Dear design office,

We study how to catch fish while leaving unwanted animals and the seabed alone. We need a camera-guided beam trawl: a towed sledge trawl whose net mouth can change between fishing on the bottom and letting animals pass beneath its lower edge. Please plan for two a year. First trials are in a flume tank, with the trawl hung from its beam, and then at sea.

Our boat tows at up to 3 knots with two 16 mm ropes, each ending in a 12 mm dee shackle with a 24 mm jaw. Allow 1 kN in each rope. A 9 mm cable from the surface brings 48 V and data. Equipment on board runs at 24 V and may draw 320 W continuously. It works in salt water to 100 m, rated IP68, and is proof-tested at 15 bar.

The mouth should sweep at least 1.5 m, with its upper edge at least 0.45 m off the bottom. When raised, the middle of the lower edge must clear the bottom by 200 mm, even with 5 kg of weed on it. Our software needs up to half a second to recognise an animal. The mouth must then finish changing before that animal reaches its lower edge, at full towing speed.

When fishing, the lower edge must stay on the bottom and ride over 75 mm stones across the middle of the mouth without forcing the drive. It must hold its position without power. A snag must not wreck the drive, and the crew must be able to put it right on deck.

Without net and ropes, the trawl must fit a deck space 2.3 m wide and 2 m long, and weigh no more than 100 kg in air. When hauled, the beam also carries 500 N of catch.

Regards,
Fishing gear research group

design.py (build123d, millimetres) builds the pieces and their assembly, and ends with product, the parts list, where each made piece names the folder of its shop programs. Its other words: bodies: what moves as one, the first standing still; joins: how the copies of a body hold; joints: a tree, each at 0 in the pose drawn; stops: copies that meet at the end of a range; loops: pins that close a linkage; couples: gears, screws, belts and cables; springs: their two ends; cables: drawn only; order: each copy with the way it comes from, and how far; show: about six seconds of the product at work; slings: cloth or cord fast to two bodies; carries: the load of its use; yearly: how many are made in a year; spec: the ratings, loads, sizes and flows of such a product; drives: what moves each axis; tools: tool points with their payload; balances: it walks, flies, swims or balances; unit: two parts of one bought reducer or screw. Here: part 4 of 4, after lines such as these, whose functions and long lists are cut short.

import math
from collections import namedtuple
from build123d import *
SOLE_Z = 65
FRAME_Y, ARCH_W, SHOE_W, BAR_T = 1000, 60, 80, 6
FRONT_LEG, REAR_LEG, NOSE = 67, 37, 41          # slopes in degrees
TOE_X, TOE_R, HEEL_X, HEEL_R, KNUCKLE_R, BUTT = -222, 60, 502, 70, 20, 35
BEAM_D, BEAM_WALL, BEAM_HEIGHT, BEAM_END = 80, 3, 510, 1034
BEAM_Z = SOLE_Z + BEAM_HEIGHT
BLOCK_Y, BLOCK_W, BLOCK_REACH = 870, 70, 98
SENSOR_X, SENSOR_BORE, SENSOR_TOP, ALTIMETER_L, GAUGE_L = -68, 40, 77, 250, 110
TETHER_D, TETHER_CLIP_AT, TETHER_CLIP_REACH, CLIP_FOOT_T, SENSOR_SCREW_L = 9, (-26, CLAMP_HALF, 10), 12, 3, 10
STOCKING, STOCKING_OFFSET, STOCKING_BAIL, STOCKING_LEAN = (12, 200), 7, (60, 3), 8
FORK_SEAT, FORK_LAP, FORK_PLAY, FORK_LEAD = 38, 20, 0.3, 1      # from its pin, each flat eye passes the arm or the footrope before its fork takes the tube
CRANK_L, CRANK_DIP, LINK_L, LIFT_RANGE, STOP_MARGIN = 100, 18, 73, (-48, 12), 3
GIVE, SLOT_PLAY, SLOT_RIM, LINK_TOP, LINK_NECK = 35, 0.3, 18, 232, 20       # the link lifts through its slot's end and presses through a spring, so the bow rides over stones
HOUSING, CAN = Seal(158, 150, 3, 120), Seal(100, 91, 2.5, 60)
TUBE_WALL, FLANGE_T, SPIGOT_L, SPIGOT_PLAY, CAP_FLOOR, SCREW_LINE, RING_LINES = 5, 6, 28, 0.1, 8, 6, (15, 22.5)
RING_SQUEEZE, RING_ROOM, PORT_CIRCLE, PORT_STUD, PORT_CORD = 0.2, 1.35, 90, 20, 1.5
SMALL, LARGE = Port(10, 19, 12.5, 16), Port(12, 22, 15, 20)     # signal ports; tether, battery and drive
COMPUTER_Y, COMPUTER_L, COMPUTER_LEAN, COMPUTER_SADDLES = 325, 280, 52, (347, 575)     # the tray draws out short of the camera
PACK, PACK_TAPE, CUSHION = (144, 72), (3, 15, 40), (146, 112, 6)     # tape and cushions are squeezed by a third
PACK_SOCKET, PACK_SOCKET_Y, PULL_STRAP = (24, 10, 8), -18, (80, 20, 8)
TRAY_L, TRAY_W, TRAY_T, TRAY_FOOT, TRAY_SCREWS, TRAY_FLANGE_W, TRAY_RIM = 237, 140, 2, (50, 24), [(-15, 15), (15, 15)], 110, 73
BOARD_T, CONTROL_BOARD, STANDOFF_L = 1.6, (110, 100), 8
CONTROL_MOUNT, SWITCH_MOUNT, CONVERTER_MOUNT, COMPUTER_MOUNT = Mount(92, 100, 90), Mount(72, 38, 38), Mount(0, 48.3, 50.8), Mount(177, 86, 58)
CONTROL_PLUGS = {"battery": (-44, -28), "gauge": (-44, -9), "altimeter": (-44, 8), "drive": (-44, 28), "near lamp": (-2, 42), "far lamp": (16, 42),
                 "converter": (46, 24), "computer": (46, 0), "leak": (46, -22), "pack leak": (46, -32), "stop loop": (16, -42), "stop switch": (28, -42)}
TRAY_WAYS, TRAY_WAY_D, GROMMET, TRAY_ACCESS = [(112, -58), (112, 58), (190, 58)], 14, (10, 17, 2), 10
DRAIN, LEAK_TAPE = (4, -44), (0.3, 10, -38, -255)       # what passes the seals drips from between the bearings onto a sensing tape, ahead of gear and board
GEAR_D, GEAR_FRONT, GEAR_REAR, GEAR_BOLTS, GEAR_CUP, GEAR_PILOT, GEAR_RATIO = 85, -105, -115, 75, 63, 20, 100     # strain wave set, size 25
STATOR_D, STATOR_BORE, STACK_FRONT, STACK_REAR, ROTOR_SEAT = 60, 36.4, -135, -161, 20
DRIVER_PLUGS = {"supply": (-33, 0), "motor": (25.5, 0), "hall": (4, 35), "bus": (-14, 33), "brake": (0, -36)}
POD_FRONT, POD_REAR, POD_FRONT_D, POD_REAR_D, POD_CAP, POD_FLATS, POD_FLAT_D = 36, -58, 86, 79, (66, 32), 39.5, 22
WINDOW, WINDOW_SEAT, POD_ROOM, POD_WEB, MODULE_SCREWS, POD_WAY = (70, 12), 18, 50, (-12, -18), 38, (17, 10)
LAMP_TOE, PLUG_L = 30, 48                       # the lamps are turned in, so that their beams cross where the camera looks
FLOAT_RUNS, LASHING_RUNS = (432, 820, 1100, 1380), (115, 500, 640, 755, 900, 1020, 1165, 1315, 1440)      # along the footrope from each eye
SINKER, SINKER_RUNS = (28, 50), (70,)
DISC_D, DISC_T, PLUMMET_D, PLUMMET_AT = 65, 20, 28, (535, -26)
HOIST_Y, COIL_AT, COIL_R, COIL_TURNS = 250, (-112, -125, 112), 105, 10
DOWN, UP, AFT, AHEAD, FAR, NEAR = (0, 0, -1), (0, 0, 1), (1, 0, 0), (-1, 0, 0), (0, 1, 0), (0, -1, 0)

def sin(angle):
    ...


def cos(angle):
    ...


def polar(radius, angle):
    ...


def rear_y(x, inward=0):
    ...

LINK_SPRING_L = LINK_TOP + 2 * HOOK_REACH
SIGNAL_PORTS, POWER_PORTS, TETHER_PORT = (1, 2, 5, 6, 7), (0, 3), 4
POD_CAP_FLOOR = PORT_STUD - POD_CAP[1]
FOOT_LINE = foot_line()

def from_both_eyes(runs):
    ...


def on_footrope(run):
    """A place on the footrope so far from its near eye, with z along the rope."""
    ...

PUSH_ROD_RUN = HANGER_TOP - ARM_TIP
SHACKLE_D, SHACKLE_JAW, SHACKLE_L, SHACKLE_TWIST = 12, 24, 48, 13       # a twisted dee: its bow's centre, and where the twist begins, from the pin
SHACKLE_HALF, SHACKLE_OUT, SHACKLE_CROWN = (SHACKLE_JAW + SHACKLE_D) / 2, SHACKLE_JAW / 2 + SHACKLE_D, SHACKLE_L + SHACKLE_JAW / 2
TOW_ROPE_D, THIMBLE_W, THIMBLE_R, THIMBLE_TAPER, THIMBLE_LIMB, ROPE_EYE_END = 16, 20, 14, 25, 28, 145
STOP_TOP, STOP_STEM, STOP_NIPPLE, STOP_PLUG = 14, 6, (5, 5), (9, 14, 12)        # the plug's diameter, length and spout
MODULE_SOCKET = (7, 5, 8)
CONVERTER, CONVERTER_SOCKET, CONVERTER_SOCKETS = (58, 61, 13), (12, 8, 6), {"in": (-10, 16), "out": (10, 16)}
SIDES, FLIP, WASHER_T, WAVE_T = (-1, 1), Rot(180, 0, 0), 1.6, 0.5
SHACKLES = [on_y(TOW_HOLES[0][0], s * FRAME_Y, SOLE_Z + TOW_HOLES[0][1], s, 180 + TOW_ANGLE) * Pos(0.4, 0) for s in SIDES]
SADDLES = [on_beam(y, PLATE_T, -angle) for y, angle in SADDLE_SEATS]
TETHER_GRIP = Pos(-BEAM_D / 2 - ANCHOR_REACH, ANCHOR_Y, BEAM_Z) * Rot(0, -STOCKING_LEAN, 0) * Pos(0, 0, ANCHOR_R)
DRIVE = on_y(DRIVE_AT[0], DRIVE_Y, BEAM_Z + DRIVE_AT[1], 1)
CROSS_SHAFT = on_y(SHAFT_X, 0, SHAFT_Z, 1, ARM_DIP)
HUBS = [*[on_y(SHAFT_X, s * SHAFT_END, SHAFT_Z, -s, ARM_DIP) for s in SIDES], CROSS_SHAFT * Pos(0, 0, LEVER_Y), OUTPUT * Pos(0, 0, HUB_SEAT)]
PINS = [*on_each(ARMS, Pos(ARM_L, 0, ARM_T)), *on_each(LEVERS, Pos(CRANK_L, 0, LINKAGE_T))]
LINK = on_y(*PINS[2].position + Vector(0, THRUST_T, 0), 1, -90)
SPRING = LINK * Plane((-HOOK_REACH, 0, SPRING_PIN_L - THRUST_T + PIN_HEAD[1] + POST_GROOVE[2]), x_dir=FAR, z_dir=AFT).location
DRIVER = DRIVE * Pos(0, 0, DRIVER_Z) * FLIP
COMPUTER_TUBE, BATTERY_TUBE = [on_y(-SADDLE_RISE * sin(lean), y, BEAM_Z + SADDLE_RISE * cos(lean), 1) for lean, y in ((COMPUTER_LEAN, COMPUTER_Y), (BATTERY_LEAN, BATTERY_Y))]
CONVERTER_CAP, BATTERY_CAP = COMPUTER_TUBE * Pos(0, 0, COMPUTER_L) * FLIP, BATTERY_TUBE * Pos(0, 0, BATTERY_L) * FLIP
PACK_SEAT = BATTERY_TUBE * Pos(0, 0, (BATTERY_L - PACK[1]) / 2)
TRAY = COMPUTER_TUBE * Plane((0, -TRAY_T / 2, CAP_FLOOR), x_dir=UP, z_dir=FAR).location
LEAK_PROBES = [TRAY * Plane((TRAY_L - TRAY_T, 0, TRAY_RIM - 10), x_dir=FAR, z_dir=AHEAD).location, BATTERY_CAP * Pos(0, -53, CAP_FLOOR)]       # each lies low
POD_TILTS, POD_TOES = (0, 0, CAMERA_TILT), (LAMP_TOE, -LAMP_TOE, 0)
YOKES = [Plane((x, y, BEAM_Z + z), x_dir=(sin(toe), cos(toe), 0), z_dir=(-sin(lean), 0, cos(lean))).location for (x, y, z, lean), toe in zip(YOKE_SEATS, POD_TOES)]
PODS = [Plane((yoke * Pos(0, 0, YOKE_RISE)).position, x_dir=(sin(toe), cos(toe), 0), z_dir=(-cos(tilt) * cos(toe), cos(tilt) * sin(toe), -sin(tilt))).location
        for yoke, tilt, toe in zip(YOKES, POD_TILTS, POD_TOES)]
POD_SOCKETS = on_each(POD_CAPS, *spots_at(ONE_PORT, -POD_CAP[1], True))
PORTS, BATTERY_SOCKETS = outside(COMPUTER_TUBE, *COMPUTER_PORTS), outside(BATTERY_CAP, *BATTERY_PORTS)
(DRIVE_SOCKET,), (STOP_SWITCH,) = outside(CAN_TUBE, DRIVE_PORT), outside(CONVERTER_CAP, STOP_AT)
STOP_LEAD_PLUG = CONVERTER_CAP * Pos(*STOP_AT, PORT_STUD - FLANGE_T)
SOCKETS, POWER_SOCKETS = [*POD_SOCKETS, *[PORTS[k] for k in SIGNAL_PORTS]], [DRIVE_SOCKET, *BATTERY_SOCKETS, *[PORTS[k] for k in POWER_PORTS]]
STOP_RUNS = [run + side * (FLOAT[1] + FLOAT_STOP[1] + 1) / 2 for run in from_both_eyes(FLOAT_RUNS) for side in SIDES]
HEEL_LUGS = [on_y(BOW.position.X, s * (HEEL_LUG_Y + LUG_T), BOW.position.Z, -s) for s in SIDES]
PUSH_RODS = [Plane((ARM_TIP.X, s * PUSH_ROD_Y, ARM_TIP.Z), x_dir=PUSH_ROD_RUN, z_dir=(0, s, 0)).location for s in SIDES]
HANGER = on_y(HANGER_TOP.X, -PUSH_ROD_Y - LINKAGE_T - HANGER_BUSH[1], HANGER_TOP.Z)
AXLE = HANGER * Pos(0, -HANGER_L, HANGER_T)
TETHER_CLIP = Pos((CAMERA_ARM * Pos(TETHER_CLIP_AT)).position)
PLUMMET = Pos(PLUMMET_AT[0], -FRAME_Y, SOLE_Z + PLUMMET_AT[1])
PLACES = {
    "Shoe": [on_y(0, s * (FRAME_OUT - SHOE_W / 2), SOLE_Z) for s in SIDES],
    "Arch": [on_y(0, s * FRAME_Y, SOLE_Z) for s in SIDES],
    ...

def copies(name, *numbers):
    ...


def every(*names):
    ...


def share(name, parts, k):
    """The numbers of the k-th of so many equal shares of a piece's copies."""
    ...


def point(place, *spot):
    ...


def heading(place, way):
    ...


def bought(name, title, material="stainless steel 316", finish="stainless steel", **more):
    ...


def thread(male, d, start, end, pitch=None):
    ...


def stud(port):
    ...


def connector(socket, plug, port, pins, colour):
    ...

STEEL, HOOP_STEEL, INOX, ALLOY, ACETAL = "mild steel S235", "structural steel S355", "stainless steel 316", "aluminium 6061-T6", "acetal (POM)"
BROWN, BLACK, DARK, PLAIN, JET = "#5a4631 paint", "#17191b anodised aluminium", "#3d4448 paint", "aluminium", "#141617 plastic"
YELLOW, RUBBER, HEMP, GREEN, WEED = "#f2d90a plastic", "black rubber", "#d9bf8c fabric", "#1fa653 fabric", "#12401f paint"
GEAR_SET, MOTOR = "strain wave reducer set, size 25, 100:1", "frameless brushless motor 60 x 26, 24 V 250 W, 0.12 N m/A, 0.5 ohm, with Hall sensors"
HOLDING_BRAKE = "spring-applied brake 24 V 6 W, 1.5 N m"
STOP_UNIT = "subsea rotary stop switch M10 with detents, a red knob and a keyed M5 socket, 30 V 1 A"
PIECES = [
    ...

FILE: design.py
    bought("Stator", MOTOR, "electrical steel M270-35A", "copper", grams=340), bought("Rotor", MOTOR, "steel C45", "nickel", grams=120),
    bought("Brake", HOLDING_BRAKE, "steel C45", "zinc steel", grams=250), bought("Brake disc", HOLDING_BRAKE, "steel C45", "steel", grams=30),
    bought("Battery pack", "lithium-ion battery pack 24 V 20 Ah in an insulating sleeve, with 20 A fuse, protection board, thermistor, keyed socket and pull strap", "PVC", "blue plastic", grams=2300),
    bought("Computer", "embedded vision computer 24 V 15 W with solid-state drive, heat sink and fan", "FR4", "black plastic", grams=190),
    bought("Network switch", "Ethernet switch board 24 V 1 W", "FR4", "green plastic", grams=15),
    bought("Converter", "half-brick DC converter 48 V to 28 V 300 W, current-limited, baseplate-cooled, with keyed sockets", ALLOY, "black plastic", grams=110),
    bought("Leak probe", "self-adhesive leak probe", "FR4", "red plastic", grams=2), bought("Leak tape", "self-adhesive leak sensing tape 10 x 0.3", "PET", "red plastic", grams=1),
    bought("LED module", "LED lamp module 24 V 15 W with driver and lens", ALLOY, "white plastic", grams=20),
    bought("Camera module", "network camera module 24 V 2 W with lens", "PC", "black plastic", grams=35),
    bought("Altimeter", "subsea echo altimeter 24 V 2 W, RS-485", INOX, "#8b8672 plastic", grams=520),
    bought("Depth gauge", "subsea depth, temperature and tilt gauge 24 V 0.5 W, RS-485", INOX, "#8b8672 plastic", grams=260),
    connector("Socket", "Plug", SMALL, "keyed, 8 pins of 5 A", "#9a4526 plastic"),
    connector("Power socket", "Power plug", LARGE, "key B, 12 pins of 5 A", "#9a4526 plastic"),
    connector("Tether socket", "Tether plug", LARGE, "key A, 12 pins of 5 A", "black plastic"),
    bought("Vent plug", "pressure relief and vacuum test valve M10", threads=[stud(SMALL)]),
    bought("Stop switch", STOP_UNIT, grams=30, threads=[stud(SMALL), thread(True, STOP_NIPPLE[0], (0, 0, -PORT_STUD), (0, 0, -PORT_STUD - STOP_NIPPLE[1]), 0.5)]),
    bought("Stop knob", STOP_UNIT, ACETAL, "red plastic", grams=8),
    bought("Stop plug", "keyed M5 elbow plug with coupling nut, 2 pins of 1 A", "PA6", "black plastic", grams=3, threads=[thread(False, STOP_NIPPLE[0], (0, 0, 0), (0, 0, STOP_NIPPLE[1] + 1), 0.5)]),
    bought("Shackle", "twisted dee shackle 12 mm", finish="#7d6a55 steel", threads=[thread(False, SHACKLE_D, (0, 0, -SHACKLE_JAW / 2), (0, 0, -SHACKLE_OUT))]),
    bought("Shackle pin", "screw pin of a 12 mm shackle", threads=[thread(True, SHACKLE_D, (0, 0, SHACKLE_D - 2 * SHACKLE_OUT), (0, 0, -2 * SHACKLE_OUT))]),     # its head seats on the bow, and is moused with wire
    bought("Rope eye", "16 mm laid rope, eye spliced round a thimble", "fabric", "#c8862f fabric", grams=130),
    bought("Headrope", "combination rope 14 mm with swaged eyes", "fabric", "#14602f fabric", grams=520),
    bought("Footrope", "combination rope 14 mm with swaged eyes, long", "fabric", "#14602f fabric", grams=780),
    bought("Heel strop", "strop of 8 mm HMPE rope with an eye at each end, made fast in place, 40 kN", "fabric", "#1c2420 fabric", grams=20),
    bought("Sinker", "barrel lead for 14 mm rope, 250 g", "lead", "#2c3230 steel", grams=250),
    bought("Float stop", "stop ferrule for 14 mm rope", "aluminium 5052-H32", PLAIN),
    bought("Float", "net float 56 x 76", "HDPE", YELLOW, grams=35), bought("Plummet", "drilled ball sinker 28 mm", INOX, "dark grey steel"),
    bought("Net", "trawl net of knotted polyethylene twine, diamond mesh, laced on", "fabric", GREEN, grams=4500)]


POD_BODIES, HUB_COPIES = every("Lamp body", "Camera body"), every("Hub", "Crank hub")


def pod_copies(k):
    body = POD_BODIES[k], every("LED module", "Camera module")[k]
    single = [f"{name}-{k + 1}" for name in ("Tilt pin", "Window", "Window O-ring", "Window circlip", "Pod cap", "Socket", "Plug", "Port O-ring", "Housing anode", "Housing anode screw")]
    several = [copy for name in ("Friction washer", "Pivot spring washer", "Pivot screw", "Pod O-ring", "Pod screw") for copy in copies(name, *share(name, 3, k))]
    return [*body, *single, *several, *copies("M3 board screw", 13 + 2 * k, 14 + 2 * k)]


POD_NAMES, SIDE_NAMES = ("near lamp", "far lamp", "camera"), ("near", "far")
BODIES = {
    "frame": ["Beam-1"],
    "crank": [*every("Output shaft", "Output bearing inner", "Bearing spacer", "Shaft circlip", "Seal sleeve", "Flexspline", "Flexspline screw", "Encoder rod", "Magnet cup", "Encoder magnet",
                     "Crank hub", "Shear pin"), "Lever-2", "Joint pin-3", "Thrust washer-3", "Pin washer-4", "Pin nut-4"],
    "rotor": every("Rotor shaft", "Rotor", "Rotor bearing inner", "Wave generator", "Wave circlip", "Brake disc", "Rod bush"),
    "link": [*every("Link", "Spring post", "Link spring"), "Pin washer-5", "Pin nut-5"],
    "slide": ["Pivot bush-7"],
    "arms": [*every("Cross shaft", "Lift arm", "Hub", "Cross pin", "Spring pin"), "Lever-1", *copies("Joint pin", 1, 2), "Thrust washer-4", *copies("Pin washer", 1, 2, 3), *copies("Pin nut", 1, 2, 3)],
    **{f"{side} rod": [f"Push rod-{k + 1}", *copies("Push rod eye", 2 * k + 1, 2 * k + 2), *copies("Pivot bush", 2 * k + 1, 2 * k + 2)] for k, side in enumerate(SIDE_NAMES)},
    "footrope": [*every("Foot bow", "Heel boss", "Rod boss", "Footrope", "Heel strop", "Float", "Float stop", "Sinker", "Hanger pin", "Rod pin"), *copies("Joint pin", 4, 5)],
    "hanger": [*every("Hanger", "Hanger bush", "Hanger disc", "Feeler", "Disc bolt", "Feeler bolt", "Disc washer", "Disc nut", "Roller pin"), *copies("Thrust washer", 1, 2), "Pin washer-6", "Pin nut-6"],
    "roller": ["Roller-1"],
    "plummet": ["Plummet-1"],
    "stop knob": ["Stop knob-1"],
    **{name: pod_copies(k) for k, name in enumerate(POD_NAMES)},
    **{f"{side} shackle": [f"Shackle-{k + 1}", f"Shackle pin-{k + 1}"] for k, side in enumerate(SIDE_NAMES)},
    **{f"{side} rope": [f"Rope eye-{k + 1}"] for k, side in enumerate(SIDE_NAMES)}}

SEAMS = [("Arch", "Shoe"), ("Upright", "Shoe"), ("Upright", "Arch"), ("Knee brace", "Shoe"), ("Knee brace", "Upright"), ("Heel eye", "Shoe"), ("Towing plate", "Arch"), ("Crown web", "Arch"),
         ("Outer low strap", "Arch"), ("Outer low strap", "Shoe"), ("Outer high strap", "Arch"), ("Inner low strap", "Arch"), ("Inner low strap", "Upright"),
         ("Inner high strap", "Arch"), ("Inner high strap", "Upright"), ("Heel lug", "Shoe"), ("Headrope lug", "Beam socket")]
JOINS = [   # the welds are MAG fillets and butts on the frames and the bow, TIG fillets on the hubs and the push rods
    *[[f"{a}-{n}", f"{b}-{n}", "weld"] for a, b in SEAMS for n in (1, 2)],
    *[[f"Socket cheek-{n}", f"{name}-{(n + 1) // 2}", "weld"] for n in range(1, 5) for name in ("Arch", "Beam socket")],
    *[[plate, hub, "weld"] for plate, hub in zip(every("Lift arm", "Lever"), HUB_COPIES)], *[[stub, "Foot bow-1", "weld"] for stub in every("Heel boss", "Rod boss")],
    *[[eye, rod, "weld"] for eye, rod in zip(copies("Push rod eye"), copies("Push rod", 1, 1, 2, 2))],
    *[[pin, seat, "press"] for pin, *seats in zip(every("Cross pin", "Shear pin"), HUB_COPIES, [*["Cross shaft-1"] * 3, "Output shaft-1"]) for seat in seats],
    *[[bush, seat, "press"] for bush, seat in zip(copies("Pivot bush"), every("Push rod eye", "Heel lug"))],
    *[[dowel, clamp, "press"] for dowel, clamp in zip(copies("Dowel"), every("Bush block", "Drive bracket", "Camera arm", "Saddle"))],
    *[join for n in (1, 2) for join in ([f"Stop pin-{n}", "Drive bracket-1", "press"], [f"Buffer-{n}", f"Stop pin-{n}", "glue"])],
    *[[bush, block, "press"] for bush, block in zip(copies("Shaft bush"), every("Bush block", "Drive bracket"))],
    *[[half, "Beam-1", "clamp"] for half in every("Beam cap", "Bush block", "Instrument block", "Saddle", "Camera arm", "Drive bracket")],
    *[[f"{half}-{n}", "Computer tube-1" if n < 3 else "Battery tube-1", "clamp"] for half in ("Saddle", "Saddle strap") for n in range(1, 5)],
    *[[ring, seat, "press"] for name, seat in (("Output bearing inner", "Output shaft-1"), ("Rotor bearing inner", "Rotor shaft-1"), ("Lip seal", "Drive nose-1"), ("Wiper", "Drive nose-1"),
                                                ("Rod bush", "Rotor shaft-1")) for ring in copies(name)],
    *[[standoff, "Tray-1", "press"] for standoff in copies("Standoff")],       # self-clinching: the sheet flows into a groove under its head
    ["Stator-1", "Motor carrier-1", "glue"], ["Rotor-1", "Rotor shaft-1", "glue"], ["Encoder magnet-1", "Magnet cup-1", "glue"],
    ["Seal sleeve-1", "Output shaft-1", "glue"],        # retaining compound, which also seals under it and lets go when warmed
    *[[probe, seat, "glue"] for probe, seat in zip(every("Leak probe", "Leak tape"), every("Tray", "Battery cap", "Drive can"))],
    *[[pin, body, "press"] for pin, body in zip(copies("Tilt pin"), POD_BODIES)],
    *[[screw, POD_BODIES[k // 2], "glue"] for k, screw in enumerate(copies("Pivot screw"))],      # thread lock, which a spanner breaks
    ["Encoder rod-1", "Output shaft-1", "glue"], ["Encoder rod-1", "Magnet cup-1", "glue"],        # thread lock, which a spanner breaks
    *[[pad, "Battery pack-1", "glue"] for pad in copies("Pack tape")], ["Pack cushion-1", "Vent cap-1", "glue"], ["Pack cushion-2", "Battery cap-1", "glue"],
    *[[sleeve, "Footrope-1", "crimp"] for sleeve in every("Float stop", "Sinker")],
    *[[strop, "Footrope-1", "linked"] for strop in copies("Heel strop")],
    ["Tether grip-1", "Eye bolt-1", "linked"], ["Hanger bush-1", "Hanger-1", "press"],
    ["Net-1", "Headrope-1", "tie"], ["Net-1", "Footrope-1", "tie"], ["Net-1", "Foot bow-1", "tie"]]


def hinge(name, on, moves, place, **more):
    return {"name": name, "type": "hinge", "on": on, "moves": moves, "at": point(place), "axis": list(NEAR), **more}


HEEL_KNOT = Pos(HEEL_X - 45, -FRAME_Y, SOLE_Z + 8)
JOINTS = [
    hinge("lift", "frame", "crank", DRIVE, axis=list(FAR), range=list(LIFT_RANGE), after={"give": 0}),     # the controller's range; the levers meet the buffers just outside it
    hinge("rotor", "frame", "rotor", DRIVE * Pos(0, 0, STACK_FRONT), axis=list(FAR)),
    hinge("link", "crank", "link", PINS[3]),
    {"name": "give", "type": "slide", "on": "link", "moves": "slide", "at": point(LINK), "axis": list(DOWN), "range": [0, GIVE], "after": {"lift": LIFT_RANGE[0]},
     "holds_by": "load"},                       # the spring keeps it at 0 until the seabed or a stone lifts the bow
    hinge("arms", "frame", "arms", CROSS_SHAFT, axis=list(FAR)),
    *[hinge(f"{side} rod", "arms", f"{side} rod", place) for side, place in zip(SIDE_NAMES, PUSH_RODS)],
    hinge("trail", "frame", "footrope", HEEL_LUGS[0]),
    hinge("hanger", "footrope", "hanger", HANGER, holds_by="load"),        # it hangs plumb until the seabed folds it aft
    hinge("stop", "frame", "stop knob", STOP_SWITCH * Pos(0, 0, STOP_TOP / 2), range=[0, 90], holds_by=["Stop knob-1", "Stop switch-1"]),
    hinge("roller", "hanger", "roller", AXLE),
    {"name": "plummet", "type": "ball", "on": "frame", "moves": "plummet", "at": point(PLUMMET), "axis": list(UP), "slack": True},      # it streams on a cord
    *[hinge(f"{name} tilt", "frame", name, PODS[k], axis=heading(PODS[k], AHEAD), range=[-tilt, 90 - tilt], holds_by=[f"Friction washer-{2 * k + 1}", f"Yoke-{k + 1}"])
      for k, (name, tilt) in enumerate(zip(POD_NAMES, POD_TILTS))],
    *[hinge(f"{side} tow", "frame", f"{side} shackle", place, slack=True) for side, place in zip(SIDE_NAMES, SHACKLES)],
    *[{"name": f"{side} eye", "type": "ball", "on": f"{side} shackle", "moves": f"{side} rope", "at": point(place, SHACKLE_CROWN, 0, 0), "axis": heading(place, AFT), "slack": True}
      for side, place in zip(SIDE_NAMES, SHACKLES)]]


# ---- Order of assembly
def fit(name, numbers=(), travel=50, way=UP):
    """Steps that put these copies in, each coming from that way of its own place; those that come from one side share a step."""
    steps = {}
    for n in numbers or range(1, len(PLACES[name]) + 1):
        steps.setdefault(tuple(heading(PLACES[name][n - 1], way)), []).append(f"{name}-{n}")
    return [{"put": names, "from": list(side), "travel": travel} for side, names in steps.items()]


def put(names, side, travel):
    return [{"put": names, "from": list(side), "travel": travel}]


def first(*names):
    return [{"put": list(names)}]


def group(name, *steps):
    return [{"group": name, "steps": [step for some in steps for step in some]}]


def fitting(name, n, ring, *with_it):
    kind, number = ring
    return group(f"{name} {n} with its ring", first(f"{name}-{n}", *with_it), fit(kind, [number], 25, DOWN)) + put([f"@{name} {n} with its ring"], heading(PLACES[name][n - 1], UP), 30)


def socket(n):
    return fitting("Socket", n, ("Port O-ring", n))


def power_socket(n):
    return fitting("Power socket", n, ("Large port O-ring", n))


def vent(n):
    return fitting("Vent plug", n, ("Port O-ring", len(SOCKETS) + n))


def zinc(*numbers):
    return fit("Housing anode", numbers, 15) + fit("Housing anode screw", numbers, 25)


def dowelled(clamp, n, *more):
    return group(clamp, first(clamp), fit("Dowel", [n], 25), *more)


def side_frame(k):
    n, out, back = k + 1, (0, SIDES[k], 0), (0, -SIDES[k], 0)
    bolts = share("Panel bolt", 2, k)
    return group(f"{SIDE_NAMES[k]} frame", first(f"Shoe-{n}"), put([f"Arch-{n}"], out, 80), put([f"Upright-{n}"], out, 80), put([f"Knee brace-{n}"], out, 60), put([f"Heel eye-{n}"], out, 60),
                 put([f"Crown web-{n}"], out, 30), put([f"Outer low strap-{n}", f"Outer high strap-{n}"], out, 20), put([f"Inner low strap-{n}", f"Inner high strap-{n}"], back, 40),
                 put([f"Towing plate-{n}"], AHEAD, 30), put(copies("Socket cheek", 2 * n - 1, 2 * n), UP, 30), put([f"Beam socket-{n}"], out, 110),
                 put([f"Heel lug-{n}", f"Headrope lug-{n}"], AFT, 20), put([f"Pivot bush-{n + 4}"], out, 15),
                 put([f"Anode-{n}"], AHEAD, 20), fit("Anode bolt", [n], 40), fit("Anode nut", [n], 20), put([f"Crown pad-{n}"], out, 20), fit("Pad screw", share("Pad screw", 2, k), 25),
                 put([f"Outer panel-{n}"], out, 20), put([f"Inner panel-{n}"], back, 30), fit("Panel washer", bolts, 10), fit("Panel bolt", bolts, 20))


def bearing(name, n, way, travel):
    return put([f"{name} inner-{n}", f"{name} outer-{n}"], way, travel)


def welded_hub(n, plate):
    return group(f"hub {n}", first(HUB_COPIES[n - 1]), put([plate], heading(HUBS[n - 1], DOWN), 15))


def pinned_hub(n, way, travel):
    return put([f"@hub {n}"], way, travel) + put([every("Cross pin", "Shear pin")[n - 1]], heading(HUBS[n - 1], FAR), 48)

def nuts(*numbers):
    return fit("Pin washer", numbers, 20) + fit("Pin nut", numbers, 20)


def sealed_cap(cap, rings, *more):
    ring, numbers = rings
    return group(cap, first(cap), *[fit(ring, [n], 30) for n in numbers], *more)


def pod(k):
    n, (body, module), front, rear = k + 1, pod_copies(k)[:2], heading(PODS[k], UP), heading(PODS[k], DOWN)
    return [*group(f"window {n}", first(f"Window-{n}"), fit("Window O-ring", [n], 15)),
            *sealed_cap(f"Pod cap-{n}", ("Pod O-ring", share("Pod O-ring", 3, k)), socket(n)),
            *group(POD_NAMES[k], first(body), fit("Tilt pin", [n], 15), put([module], front, 60), fit("M3 board screw", (13 + 2 * k, 14 + 2 * k), 55), put([f"@window {n}"], front, 30), fit("Window circlip", [n], 15),
                   put([f"@Pod cap-{n}"], rear, 35), fit("Pod screw", share("Pod screw", 3, k), 25), fit("Friction washer", share("Friction washer", 3, k), 10), zinc(n))]


def clamp(caps, travel=45):
    return fit("Beam cap", caps, travel, AFT) + fit("Clamp screw", [2 * n - k for n in caps for k in (1, 0)], 60)


# Floats, stops and sinkers go on before the rope's eyes are swaged
RUNS = dict(zip(every("Float", "Float stop", "Sinker"), [*from_both_eyes(FLOAT_RUNS), *STOP_RUNS, *from_both_eyes(SINKER_RUNS)]))
THREADED = sorted(RUNS, key=RUNS.get)
ORDER = [
    *side_frame(0), *side_frame(1),
    *[step for n, plate in enumerate(every("Lift arm", "Lever"), 1) for step in welded_hub(n, plate)],
    *group("rotor", first("Rotor shaft-1"), put(["Rotor-1"], NEAR, 70), bearing("Rotor bearing", 1, FAR, 40), bearing("Rotor bearing", 2, NEAR, 40), put(["Rod bush-1"], NEAR, 10)),
    *group("motor", first("Motor carrier-1"), put(["Stator-1"], NEAR, 50), put(["@rotor"], NEAR, 85), put(["Wave generator-1"], FAR, 25), put(["Wave circlip-1"], FAR, 10)),
    *group("encoder", first("Magnet cup-1"), put(["Encoder rod-1"], FAR, 15), put(["Encoder magnet-1"], NEAR, 10)),
    *sealed_cap("Drive cap-1", ("Can O-ring", (3, 4)), power_socket(1), vent(3), zinc(6, 7)),
    *group("can", first("Drive can-1"), put(["Leak tape-1"], NEAR, 260)),
    *group("drive", first("Drive nose-1"), put(["Can O-ring-1"], NEAR, 95), put(["Can O-ring-2"], NEAR, 85), bearing("Output bearing", 2, NEAR, 110), put(["Bearing spacer-1"], NEAR, 100),
           bearing("Output bearing", 1, NEAR, 65), put(["Bore circlip-1"], NEAR, 50), put(["Output shaft-1"], NEAR, 180), put(["Shaft circlip-1"], FAR, 75),
           put(["Seal sleeve-1"], FAR, 72), put(["Lip seal-1"], FAR, 72), put(["Lip seal-2"], FAR, 65), put(["Wiper-1"], FAR, 58),
           put(["Flexspline-1"], NEAR, 35), fit("Flexspline screw", travel=50), put(["Circular spline-1"], NEAR, 20),
           put(["@motor"], NEAR, 30), fit("Carrier screw", travel=80), put(["Preload washer-1"], NEAR, 30), put(["End shield-1"], NEAR, 40), fit("Shield screw", travel=25),
           put(["Brake-1", "Brake disc-1"], NEAR, 30),
           fit("Brake screw", travel=30), fit("Board spacer", travel=25), put(["@encoder"], NEAR, 140), put(["Driver board-1"], NEAR, 15), fit("M4 board screw", range(1, 5), 12),
           put(["@can"], NEAR, 230), fit("Cap screw", range(5, 9), 15), put(["@Drive cap-1"], NEAR, 35), fit("Cap screw", range(1, 5), 15)),
    *group("tray", first("Tray-1"), fit("Standoff", travel=12, way=DOWN), fit("Grommet", travel=10), fit("Leak probe", [1], 10)),
    *sealed_cap("Port cap-1", ("Housing O-ring", (1, 2)), *map(socket, range(4, 9)), power_socket(4), power_socket(5), fitting("Tether socket", 1, ("Large port O-ring", 6)),
                put(["@tray"], FAR, 30), fit("M4 board screw", (5, 6), 245), fit("Control board", travel=80), fit("Network switch", travel=80), fit("Computer", travel=80),
                fit("M3 board screw", range(1, 13), 80)),
    *sealed_cap("Converter cap-1", ("Housing O-ring", (3, 4)), vent(1), fitting("Stop switch", 1, ("Port O-ring", 12), "Stop knob-1"), zinc(4), fit("Converter", travel=30), fit("Converter screw", travel=30)),
    # The converter's leads and the stop lead go in with the tray and lie ready at the far mouth. They are plugged to the cap there before it shuts, and unplugged before the tray is drawn
    *group("computer housing", first("Computer tube-1"), put(["@Port cap-1"], NEAR, 255), group("plugged cap", first("@Converter cap-1"), fit("Stop plug", travel=20)),
           put(["@plugged cap"], FAR, 35), fit("Cap screw", range(9, 17), 15)),
    *sealed_cap("Vent cap-1", ("Housing O-ring", (5, 6)), vent(2), zinc(5)),
    *sealed_cap("Battery cap-1", ("Housing O-ring", (7, 8)), power_socket(2), power_socket(3), fit("Leak probe", [2], 25)),
    *group("pack", first("Battery pack-1"), fit("Pack tape", travel=10, way=AFT)),
    *group("battery housing", first("Battery tube-1"), put(["@Vent cap-1"], NEAR, 35), fit("Cap screw", range(17, 21), 15), put(["Pack cushion-1"], FAR, 115), put(["@pack"], FAR, 110),
           put(["Pack cushion-2"], FAR, 40), put(["@Battery cap-1"], FAR, 35), fit("Cap screw", range(21, 25), 15)),
    *pod(0), *pod(1), *pod(2),
    *[step for n, block in enumerate(every("Bush block", "Drive bracket"), 1) for step in dowelled(block, n, fit("Shaft bush", [n], 25))],
    *[step for n, block in enumerate(every("Camera arm", "Saddle"), 4) for step in dowelled(block, n)],
    *group("bracket with drive", first("@Drive bracket-1"), put(["@drive"], NEAR, 60), fit("Drive bolt", travel=30), fit("Stop pin", travel=25), fit("Buffer", travel=20)),
    *group("link", first("Link-1"), fit("Spring post", travel=30), nuts(5), put(["Pivot bush-7"], NEAR, 12)),
    *group("cross shaft", first("Cross shaft-1"), pinned_hub(3, NEAR, 660), put(["@bracket with drive"], NEAR, 680), pinned_hub(4, FAR, 50),
           fit("Thrust washer", [3], 10), put(["@link"], FAR, 25), fit("Joint pin", [3], 40), fit("Thrust washer", [4], 10), fit("Spring pin", travel=45), nuts(3, 4), put(["Link spring-1"], FAR, 30),
           put(["@Bush block-1"], NEAR, 80), put(["@Bush block-2"], FAR, 80), pinned_hub(1, NEAR, 50), pinned_hub(2, FAR, 50)),
    *[step for n in (1, 2) for step in group(f"instrument block {n}", first(f"Instrument block-{n}"), fit("Thread insert", share("Thread insert", 2, n - 1), 22))],
    *[step for n in (1, 2) for step in group(f"rod {n}", first(f"Push rod-{n}"), fit("Push rod eye", (2 * n - 1, 2 * n), FORK_LAP + 5, AHEAD), fit("Pivot bush", (2 * n - 1, 2 * n), 12, DOWN))],
    *group("bow", first("Foot bow-1"), fit("Heel boss", travel=10), fit("Rod boss", travel=10)),
    *group("hanger", first("Hanger-1"), put(["Hanger bush-1"], FAR, 15), put(["Feeler-1"], NEAR, 15), fit("Hanger disc", travel=25), fit("Disc bolt", travel=45), fit("Feeler bolt", travel=55),
           fit("Disc washer", travel=25), fit("Disc nut", travel=25),
           group("roller", first("Roller pin-1"), put(["Thrust washer-2"], FAR, 55), put(["Roller-1"], FAR, 55), put(["Thrust washer-1"], FAR, 30)), put(["@roller"], NEAR, 30), nuts(6)),
    *group("ground gear", first("Footrope-1"), [{"put": [copy], "along": "Footrope-1"} for copy in THREADED[::-1]], put(["@bow"], UP, 80),
           put(["@rod 2"], FAR, 15), fit("Rod pin", travel=50), put(["@rod 1"], NEAR, 15), put(["@hanger"], NEAR, 15), fit("Hanger pin", travel=80)),
    *first("Beam-1"), *put(["@near frame"], NEAR, 110), *put(["@far frame"], FAR, 110),
    *fit("Cross bolt washer", travel=10), *fit("Cross bolt", travel=125), *fit("Cross bolt nut", travel=30),
    *fit("Eye bolt", travel=105), *fit("Eye bolt washer", travel=25), *fit("Eye bolt nut", travel=25),
    *[step for n, place in enumerate(SADDLES, 1) for step in put([f"@Saddle-{n}"], heading(place, AFT), 45)], *clamp((1, 2, 3, 4)), *put(["@Camera arm-1"], AHEAD, 45), *clamp([5]),
    *put(["@computer housing"], heading(SADDLES[0], AFT), 85), *put(["@battery housing"], heading(SADDLES[2], AFT), 85),
    *fit("Saddle strap", travel=85, way=AFT), *fit("Clamp screw", range(17, 25), 60),
    *put(["@cross shaft"], AFT, 60), *clamp([6]), *put(["@instrument block 1", "@instrument block 2"], AHEAD, 45), *fit("Clamp screw", range(13, 17), 60),
    *put(every("Altimeter"), UP, 260), *put(every("Depth gauge"), UP, 120), *fit("Sensor set screw", travel=20), *fit("Yoke", travel=20), *fit("Yoke screw", travel=20),
    *[step for k, name in enumerate(POD_NAMES) for step in put([f"@{name}"], heading(YOKES[k], UP), 70)], *fit("Pivot spring washer", travel=5),
    *fit("Pivot screw", travel=18), *fit("Plug", travel=20), *fit("Power plug", travel=20), *fit("Tether plug", travel=20),
    *fit("Tether clip", travel=15), *fit("Tether clip screw", travel=20), {"put": ["Tether grip-1"], "in_place": "tied"},
    *put(["Headrope-1"], UP, 20), *fit("Headrope screw", travel=35), *fit("Headrope nut", travel=20),
    *put(["@ground gear"], AFT, 50), *fit("Joint pin", (1, 2, 4, 5), 40), *nuts(1, 2), {"put": copies("Heel strop"), "in_place": "tied"},
    {"put": ["Net-1"], "in_place": "tied"}, *put(["Plummet-1"], AFT, 40),
    *fit("Shackle", travel=60, way=AFT), *fit("Shackle pin", travel=55), {"put": copies("Rope eye"), "in_place": "tied"}]


# ---- Ropes and leads
def lead(d, finish, *runs):
    """A cord through runs of (body, place, spots); at each spot it heads from the one before to the one after."""
    knots = [(body, (place * Pos(*spot)).position) for body, place, spots in runs for spot in spots]
    ways = [(knots[min(k + 1, len(knots) - 1)][1] - knots[max(k - 1, 0)][1]).normalized() for k in range(len(knots))]
    return {"d": d, "finish": finish, "through": [[body, [round(v, 1) for v in at], [round(v, 3) for v in way]] for (body, at), way in zip(knots, ways)]}


BEAM_AXIS, STUD_LEAD = Pos(0, 0, BEAM_Z), [(0, 0, -PORT_STUD), (0, 0, -PORT_STUD - 4)]


def wet_lead(d, port, spots, body="frame", socket=None):
    """From a plug on the computer housing along the beam, to another plug if one is named."""
    end = [(body, socket, [(0, 0, PLUG_L + 12), (0, 0, PLUG_L)])] if socket is not None else []
    return lead(d, RUBBER, ("frame", PORTS[port], [(0, 0, PLUG_L), (0, 0, PLUG_L + 12)]), ("frame", BEAM_AXIS, spots), *end)


def dry_lead(d, finish, port, spots, *more):
    """From a socket's stud to a plug on the tray."""
    return lead(d, finish, ("frame", PORTS[port], STUD_LEAD), ("frame", TRAY, spots), *more)


def service_loop(radius, z0, z1, start, turn):
    """Spare length, so that a cap can be drawn and its lead unplugged at the mouth."""
    steps = math.ceil(abs(turn) / 45)
    return [(*polar(radius, start + turn * k / steps), z0 + (z1 - z0) * k / steps) for k in range(steps + 1)]


def to_converter(socket):
    top = CAP_FLOOR + CONVERTER[2] + CONVERTER_SOCKET[2]
    return "frame", CONVERTER_CAP, [(*CONVERTER_SOCKETS[socket], top + rise) for rise in (12, 0)]


def to_pack(x):
    return [(x, PACK_SOCKET_Y, PACK[1] + PACK_SOCKET[2] + rise) for rise in (4, 0)]


def to_control(plug, rise=12):
    x, y = CONTROL_PLUGS[plug]
    return [(CONTROL_MOUNT.x + x, y, STANDOFF_L + BOARD_T + rise), (CONTROL_MOUNT.x + x, y, STANDOFF_L + BOARD_T)]


def to_driver(plug, rise=12, across=0):
    x, y = DRIVER_PLUGS[plug]
    return [(x, y + across, BOARD_T + rise), (x, y + across, BOARD_T)]


def pod_lead(k, d, finish, across=0):
    """From a pod's socket to its module."""
    return lead(d, finish, (POD_NAMES[k], PODS[k] * Pos(across, 0, 0), [(0, 0, POD_REAR + POD_CAP_FLOOR), (0, 0, -55), (0, 0, -40), (-4, 5, -32), *service_loop(22, -31, -27, 130, 280),
                                                                       *[(0, POD_WAY[0], POD_WEB[0] - MODULE_SOCKET[2] - back) for back in (4, 0)]]))


def tied(x, first_tie, next_tie=None):
    """Where a lead lies on top of the beam under a tie, or under two with a slack bight between them."""
    if next_tie is None:
        return [(x, TIES[first_tie], 43)]
    return [*tied(x, first_tie), (x, (TIES[first_tie] + TIES[next_tie]) / 2, 47), *tied(x, next_tie)]


def through_grommet(k, x=0, y=0):
    """From under the tray to above it."""
    return [(TRAY_WAYS[k][0] + x, TRAY_WAYS[k][1] + y, z) for z in (-6, 8)]


def cable_tie(y):
    loop = [*[polar(BEAM_D / 2 + 1.5, a) for a in range(135, 406, 30)], (21, 44), (14, 48.5), (-6, 47.5), (-22, 37)]
    return lead(3, "black plastic", ("frame", BEAM_AXIS, [(x, y, z) for x, z in loop]))


def housing_tie(y):
    """Round the computer housing and the leads that pass over and under it."""
    loop = [(*polar(HOUSING.outside / 2 + (9.5 if a % 180 == 90 else 3), a), y - COMPUTER_Y) for a in range(0, 361, 30)]
    return lead(3, "black plastic", ("frame", COMPUTER_TUBE, loop))


def leg_tie():
    """A flat tie round the near frame's rear leg, and its head with the cut tail standing up."""
    leg = Pos(LEG_TIE, -FRAME_Y, SOLE_Z + rear_y(LEG_TIE)) * Rot(0, REAR_LEG, 0)
    side, face = ARCH_W / 2 + 0.5, BAR_T / 2 + 0.6
    band = [(0, s * y, s * z) for s in SIDES for y, z in ((0, face), (side - 6, face), (side - 1, face), (side, 0), (side - 1, -face), (side - 6, -face))]
    return [lead(1, "white plastic", ("frame", leg, [*band, band[0]])), lead(5, "white plastic", ("frame", leg, [(0, 0, face + 2), (0, 0, LEG_TIE_TAIL)]))]


def knot(d, body, place, radius, length):
    """Two turns of rope round the z axis of a place."""
    return lead(d, HEMP, (body, place, service_loop(radius, 0, length, 0, 720)))


def hoist_rope(y):
    """Two round turns on the beam, and higher up the knot that joins the fall, with its whipped tail."""
    radius = BEAM_D / 2 + 6
    turns = [(radius * sin(a), y - 13 + 26 * a / 720, radius * cos(a)) for a in range(45, 676, 45)]
    fall = BEAM_AXIS * Plane((-8, y, 400), z_dir=(-20, 0, 500)).location
    return [lead(12, HEMP, ("frame", BEAM_AXIS, [(8, y - 12, 105), (16, y - 13, 62), *turns, (-14, y + 10, 62), (0, y, 115)]), ("frame", fall, [(0, 0, z) for z in (0, 250, 500)])),
            lead(15, "#3a3f3a fabric", ("frame", fall, [(0, 0, z) for z in HOIST_WHIPPING])), knot(12, "frame", fall * Pos(0, 0, HOIST_KNOT), 9, 26)]


def tow_rope(k):
    """The splice with a knot at each end and two strands' tails standing up, and the plain rope beyond it."""
    body, along, up = f"{SIDE_NAMES[k]} rope", SHACKLES[k] * Plane.YZ.location, SIDES[k]
    runs = [lead(d, HEMP, (body, along, [(0, 0, start), (0, 0, (start + end) / 2), (0, 0, end)])) for d, start, end in ((24, ROPE_EYE_END, SPLICE_END), (TOW_ROPE_D, SPLICE_END, 900))]
    tails = [lead(6, HEMP, (body, along, [(up * 10, 0, z), (up * 26, 0, z - 3), (up * 42, 0, z - 10)])) for z in SPLICE_TAILS]
    return [*runs, *tails, *[knot(14, body, along * Pos(0, 0, z), radius, 28) for z, radius in ((ROPE_EYE_END + 8, 14), (SPLICE_END, 11))]]


HOIST_WHIPPING, HOIST_KNOT, SPLICE_END, SPLICE_TAILS = (345, 385), 397, 390, (300, 322)
TIES, HOUSING_TIE, LEG_TIE, LEG_TIE_TAIL = (-600, -450, -190, 750), 460, 263, 35
GRIP = [point(BEAM_AXIS.inverse() * TETHER_CLIP, TETHER_CLIP_REACH, y, TETHER_D / 2 + 1.6) for y in (10, -10)]
COIL = [(COIL_AT[0] + x, COIL_AT[1] + 35 - 70 * a / (360 * COIL_TURNS), COIL_AT[2] + z) for a in range(20, 360 * COIL_TURNS - 120, 40) for x, z in [polar(COIL_R - 13 * (a // 360 % 5), a)]]
STOCKING_RUN = [point(BEAM_AXIS.inverse() * TETHER_GRIP, -STOCKING_OFFSET, 0, STOCKING_BAIL[0] + z) for z in (-8, 8, STOCKING[1] - 12, STOCKING[1] + 8)]

# Supply rails
#   48 V 7 A   tether from the surface (behind its fuse, stop button and insulation monitor) -> converter, which floats the battery at 28 V
#   24 V 15 A  the battery (21 to 29 V) behind its isolating plug, and the converter through an ideal diode -> one fuse each on the control board
#   24 V 15 A  12 A slow fuse and relay K1 on the control board -> drive lead -> the driver board's bridge: 8 A at rated torque, 14.3 A for a second at peak
#   24 V 0.5 A relay K2 -> drive lead -> the brake and the driver board's gate supply; it also precharges the bridge before K1 closes
#              The stop switch, behind its plug on the converter cap, and the tether's stop loop lie in series with both coils; at sea a blanking plug bridges the tether's part.
#              With either open the brake falls in and the bridge goes dead, whatever the motor feeds back. Above 1 m of depth the controller keeps both relays open
#   12 V, 5 V  regulators on the boards -> gate drivers, controllers, Hall sensors, encoder
# Pins
#   tether, 10 of 12: two for each pole, four for Ethernet, two for the stop loop
#   drive, 9 of 12: three for each pole, the brake's rail, two for RS-485      battery, 8 of 12: three for each pole, two for its leak probe
# Loads and sensors
#   motor: bridge on the driver board, by the phase leads    brake: switch on the driver board, by the brake lead
#   Hall sensors: driver board, by the Hall lead             output encoder: under the driver board, facing the magnet
#   lamps: one switch each on the control board              camera: network switch, which also feeds it
#   altimeter, depth gauge, computer with its fan, and network switch: 24 V behind a 2 A fuse on the control board
#   altimeter, depth gauge, computer and driver board: the RS-485 line of the control board
#   leak probes: those of computer and battery are inputs of the control board, the drive's tape of the driver board; each drops the relays
CABLES = [
    *tow_rope(0), *tow_rope(1),
    *hoist_rope(-HOIST_Y), *hoist_rope(HOIST_Y),
    lead(3, "#3a3f3a fabric", ("frame", HEEL_KNOT, [(8, 0, -2), (30, 0, -18)]), ("plummet", PLUMMET, [(-20, 0, 18), (0, 0, PLUMMET_D / 2)])),
    wet_lead(TETHER_D, TETHER_PORT, [(-148, 180, 108), (-118, 96, 108), (-70, 72, 95), (-26, 52, 76), *GRIP, (-10, -30, 80), (-3, -62, 106), *COIL, (-128, -176, 42), (-102, -196, 32), (-80, -211, 44),
                                     *STOCKING_RUN, (-135, -192, 420), (-150, -172, 560), (-230, -172, 690), (-380, -172, 800)]),
    *[cable_tie(y) for y in TIES], housing_tie(HOUSING_TIE), *leg_tie(),
    wet_lead(8, 0, [(-58, 190, 74), (-32, 85, 80), (10, 25, 76), (16, -110, 50), *tied(14, 2), (24, -250, 62), (18, -340, 76), *tied(14, 1, 0), (18, -680, 50), (30, -745, 58), (60, -748, 66)], socket=DRIVE_SOCKET),
    wet_lead(8, 3, [(-160, 228, 42), (-150, 234, -6), (-132, 290, -26), (-118, 347, -24), (-119, HOUSING_TIE, 7), (-118, 575, -24), (-105, 660, -12), (-84, 720, 35), (-45, 768, 88), (15, 765, 120)],
             socket=BATTERY_SOCKETS[1]),
    wet_lead(6, 7, [(-55, 190, 105), (-30, 85, 105), (0, 25, 84), (4, -110, 48), *tied(4, 2), (-14, -250, 62), (2, -340, 73), *tied(4, 1, 0), (10, -760, 55), (42, -820, 72), (72, -875, 64), (92, -935, 54),
                    (112, -985, 12), (142, -1000, -34), (195, -1000, -88), (252, -1000, -136), (286, -999, -146), (300, -997, -118), (268, -998, -74), (224, -1000, -46), (190, -1000, 0), (172, -986, 66), (150, -967, 128)], "near lamp", POD_SOCKETS[0]),
    wet_lead(6, 6, [(-98, 232, 152), (-105, 256, 184), (-116, 347, 185), (-116, HOUSING_TIE, 173), (-116, 575, 185), (-100, 665, 165), (-55, 700, 105), (-2, 722, 56), *tied(14, 3), (50, 800, 62), (140, 830, 52),
                    (210, 900, 60), (212, 972, 102), (162, 973, 139)], "far lamp", POD_SOCKETS[1]),
    wet_lead(6, 5, [(-126, 200, 148), (-95, 110, 190), (-55, 60, 215), (-5, 38, 215), (-6, 8, 190)], "camera", POD_SOCKETS[2]),
    lead(9, "white plastic", ("camera", POD_SOCKETS[2], [(0, 0, PLUG_L), (0, 0, PLUG_L + 12)])),      # a marker sleeve
    wet_lead(6, 1, [(-88, 190, 50), (-68, 85, 60), (-52, 42, 70), (-42, 0, 75), (-14, -110, 47), *tied(-4, 2), (-36, -250, 52), (-22, -340, 73), *tied(-4, 1, 0), (-52, -750, 60),
                    (SENSOR_X, 45 - BLOCK_Y, 71), (SENSOR_X, 22 - BLOCK_Y, 71)]),
    wet_lead(6, 2, [(-130, 236, 26), (-120, 248, -6), (-112, 295, -20), (-106, 347, -22), (-111, HOUSING_TIE, 8), (-106, 575, -22), (-86, 655, -10), (-52, 698, 26), (-22, 722, 44), *tied(-4, 3), (-40, 790, 60),
                    (SENSOR_X, BLOCK_Y - 45, 71), (SENSOR_X, BLOCK_Y - 22, 71)]),
    dry_lead(4, "red rubber", 0, [(20, 36, 30), (36, 29, 44), *to_control("drive", 24)]),
    dry_lead(3, "grey rubber", 1, [(28, 14, 42), (45, 11, 34), *to_control("altimeter")]),
    dry_lead(3, "grey rubber", 2, [(28, -14, 42), (45, -11, 34), *to_control("gauge")]),
    dry_lead(4, "red rubber", 3, [(20, -36, 30), (36, -29, 44), *to_control("battery", 24)]),
    dry_lead(2, "yellow rubber", 3, [(24, -46, 24), (60, -48, 36), (120, -38, 36), *to_control("pack leak")]),
    dry_lead(4, "red rubber", 4, [(40, -50, -22), (130, -52, -30), (196, -46, -36), (204, -34, -50), (170, -26, -58), (120, -20, -58), (112, -12, -46), (150, -10, -42), (205, -10, -42), (222, -10, -24)], to_converter("in")),
    dry_lead(3, "blue rubber", 4, [(30, -34, -24), (58, -20, -26), (SWITCH_MOUNT.x - 6, -18, -13.6)]),
    dry_lead(2, "yellow rubber", 4, [(20, -42, -4), (27, -50, 16), (70, -52, 26), (98, -44, 28), *to_control("stop loop")]),
    dry_lead(3, "blue rubber", 5, [(35, -16, -40), (70, -17, -30), (SWITCH_MOUNT.x + 6, -18, -13.6)]),
    dry_lead(3, "grey rubber", 6, [(45, 26, -36), (96, 54, -18), *through_grommet(1, -2, -1), (110, 54, 24), (109, 46, 29), *to_control("far lamp")]),
    dry_lead(3, "grey rubber", 7, [(20, 42, -4), (27, 50, 16), (60, 52, 26), (82, 44, 30), *to_control("near lamp")]),
    lead(4, "red rubber", ("frame", TRAY, [*to_control("converter", 24)[::-1], (152, 30, 44), (178, 50, 26), *through_grommet(2)[::-1], (196, 52, -26), (200, 36, -48), (170, 26, -58), (130, 20, -58), (124, 12, -48),
                                          (155, 10, -42), (205, 10, -42), (222, 10, -24)]), to_converter("out")),
    *[lead(1.5, f"{colour} rubber", ("frame", STOP_LEAD_PLUG * Pos(s, 0, STOP_PLUG[1] - STOP_PLUG[0] / 2), [(0, STOP_PLUG[2] + run, 0) for run in (0, 6)]),
           ("frame", TRAY * Pos(s, s, 0), [(240, -48, -28), (222, -52, -20), (200, -54, -10), (150, -57, -8), (140, -58, -20), (155, -61, -26), (205, -58, -28), (218, -61, -20), (205, -66, -12),
                                           (150, -67, -12), (118, -59, -14), *through_grommet(0), (114, -55, 24)]),
           ("frame", TRAY * Pos(s, 0, 0), [(119, -45, 30), *to_control("stop switch")])) for colour, s in zip(("yellow", "white"), SIDES)],
    lead(3, "grey rubber", ("frame", TRAY, [(150, 32, -7.6), (146, 42, -20), (124, 54, -17), *through_grommet(1, 2, -1), (121, 52, 30), (130, 20, 36), *to_control("computer")])),
    lead(2.5, "red rubber", ("frame", TRAY, [(SWITCH_MOUNT.x + 9, 18, -13.6), (84, 26, -25), (104, 50, -24), *through_grommet(1, 0, 2.3), (116, 54, 30), (126, 20, 40), *to_control("computer")])),
    lead(3, "blue rubber", ("frame", TRAY, [(SWITCH_MOUNT.x, 18, -13.6), (82, 16, -28), (120, 4, -34), (136, 0, -21.6)])),
    lead(2, "yellow rubber", ("frame", TRAY, [(TRAY_L - TRAY_T - 4, 0, TRAY_RIM - 10), (205, -6, 56), (155, -20, 36), *to_control("leak")])),
    *[lead(4, "red rubber", ("frame", socket, STUD_LEAD), ("frame", PACK_SEAT, [*service_loop(radius, z, z, start, turn), *to_pack(x)]))
      for socket, radius, z, start, turn, x in ((BATTERY_SOCKETS[0], 48, 86, 30, 220, -6), (BATTERY_SOCKETS[1], 37, 85, 190, -240, 6))],
    lead(2, "yellow rubber", ("frame", LEAK_PROBES[1], [(-10, 0, 2), (-18, 4, 3)]), ("frame", BATTERY_SOCKETS[1], [(-10, 18, -22), (-2, 4, -25), (0, 0, -PORT_STUD)])),
    lead(4, "red rubber", ("frame", DRIVE_SOCKET, STUD_LEAD), ("frame", DRIVER, [*service_loop(23, 50, 39, 90, -590), (-28, -5, 36), *to_driver("supply", 24)])),
    lead(2.5, "grey rubber", ("frame", DRIVE_SOCKET, STUD_LEAD), ("frame", DRIVER, [*service_loop(16, 46, 28, 90, -660), (-14, 24, 24), *to_driver("bus")])),
    lead(2, "yellow rubber", ("frame", DRIVE, [(0, CAN.seat / 2 - 1.3, LEAK_TAPE[3] + 2), (4, CAN.seat / 2 - 6, LEAK_TAPE[3] - 2)]), ("frame", DRIVER, [*service_loop(34, 38, 34, -70, 160), (-8, 34, 26), *to_driver("bus", across=1)])),
    *[lead(2.5, f"{colour} rubber", ("frame", DRIVER, [(23, y, -51), (26, y, -43), (31, y, -35), (34.5, y, -15), (35.5, y, 6), (37, y, 22), (30, 1.6 * y, 29), *to_driver("motor", 20, 1.6 * y)]))
      for colour, y in (("red", 2.6), ("yellow", 0), ("black", -2.6))],
    lead(2.5, "grey rubber", ("frame", DRIVER, [(26, 0, -51), (28.5, 0, -44), (34, 0, -36), (38.5, 1, -15), (39.5, 3, 6), (34, 12, 18), (12, 30, 18), *to_driver("hall")])),
    lead(2.5, "white rubber", ("frame", DRIVER, [(27, -7.4, -22), (34, -7, -17), (39, -4.5, -8), (39.5, -4, 6), (34, -13, 18), (8, -31, 18), *to_driver("brake")])),
    *[pod_lead(k, 1.5, f"{colour} rubber", across) for k in (0, 1) for colour, across in (("red", -0.8), ("black", 0.8))], pod_lead(2, 3, "grey rubber")]

product = {
    "name": "Camera-guided beam trawl",
    "yearly": 2,
    "pieces": {name: entry for piece in PIECES for name, entry in piece.items()},
    "bodies": BODIES,
    "joins": JOINS,
    "joints": JOINTS,
    "loops": [{"between": ["slide", "arms"], "at": point(PINS[2]), "axis": list(NEAR)},
              *[{"between": [f"{side} rod", "footrope"], "at": point(place, PUSH_ROD_RUN.length, 0, 0), "axis": list(NEAR)} for side, place in zip(SIDE_NAMES, PUSH_RODS)]],
    "springs": [{"copy": "Link spring-1", "from": ["arms", point(SPRING)], "to": ["link", point(SPRING, 0, 0, LINK_SPRING_L)]}],
    "couples": [{"follows": "rotor", "drive": "lift", "ratio": -GEAR_RATIO, "between": ["Wave generator-1", "Flexspline-1"], "unit": True}],
    # 0.96 N m x 100 x 0.7 at the crank, and 22.8 V at that torque and full speed. The bow meets the seabed at -43; at -48 the spring presses it with 26 N m at the crank,
    # where the net's pull at 3 knots, less the bow's weight, lifts with 19. Raising it with its load at that speed asks 35 to 50 N m.
    # A snag on the raised bow or footrope puts 50 to 67 N m a kN on the crank: the shear pin parts at 144 N m, above the peak and under the brake's 210 and the gear's 270, and the bow drops
    "drives": [{"joint": "lift", "by": ["Stator-1", "Rotor-1"], "rated": 67, "peak": 120, "speed": 90, "brake": True}],
    "tools": [{"on": "Footrope-1", "at": point(on_footrope(FOOT_LINE.length / 2)), "payload_kg": 5}],       # weed and mud on the footrope
    "stops": [*[{"joint": f"{name} tilt", "at": end - tilt, "between": [f"Tilt pin-{k + 1}", f"Yoke-{k + 1}"]} for k, (name, tilt) in enumerate(zip(POD_NAMES, POD_TILTS)) for end in (0, 90)],
              *[{"joint": "give", "at": end, "between": ["Pivot bush-7", "Link-1"]} for end in (0, GIVE)]],
    "slings": [[copy, "frame", "footrope"] for copy in every("Net", "Heel strop")],
    "cables": CABLES,
    "order": ORDER,
    "balances": True,
    "carries": [{"on": ["Beam-1"], "newtons": 500}],        # the catch, when it is hauled
    "show": [
        {"move": {"hanger": 45, "roller": 180}, "seconds": 0.5},
        {"move": {"lift": LIFT_RANGE[0], "give": 0, "hanger": 105, "roller": 540}, "seconds": 1.3},
        {"move": {"camera tilt": 20, "near lamp tilt": 30, "far lamp tilt": 30, "roller": 900}, "seconds": 0.8},
        {"light": True, "seconds": 0.3},
        {"move": {"lift": LIFT_RANGE[0], "give": 25, "hanger": 75}, "seconds": 0.4},
        {"move": {"lift": LIFT_RANGE[0], "give": 0, "hanger": 105}, "seconds": 0.4},
        {"move": {"lift": LIFT_RANGE[1], "give": 0, "hanger": 35, "roller": 1080}, "seconds": 1.4},
        {"move": {"camera tilt": 0, "near lamp tilt": 0, "far lamp tilt": 0}, "seconds": 0.7},
        {"move": {"lift": 0, "give": 0, "hanger": 0}, "seconds": 0.7}],
    "spec": {"grams": 75000,
             "volts": 24, "watts": 320, "ip": 68,
             "loads": [{"on": f"Towing plate-{k + 1}", "newtons": 1000, "way": heading(place, AFT), "at": point(place)} for k, place in enumerate(SHACKLES)]},
}
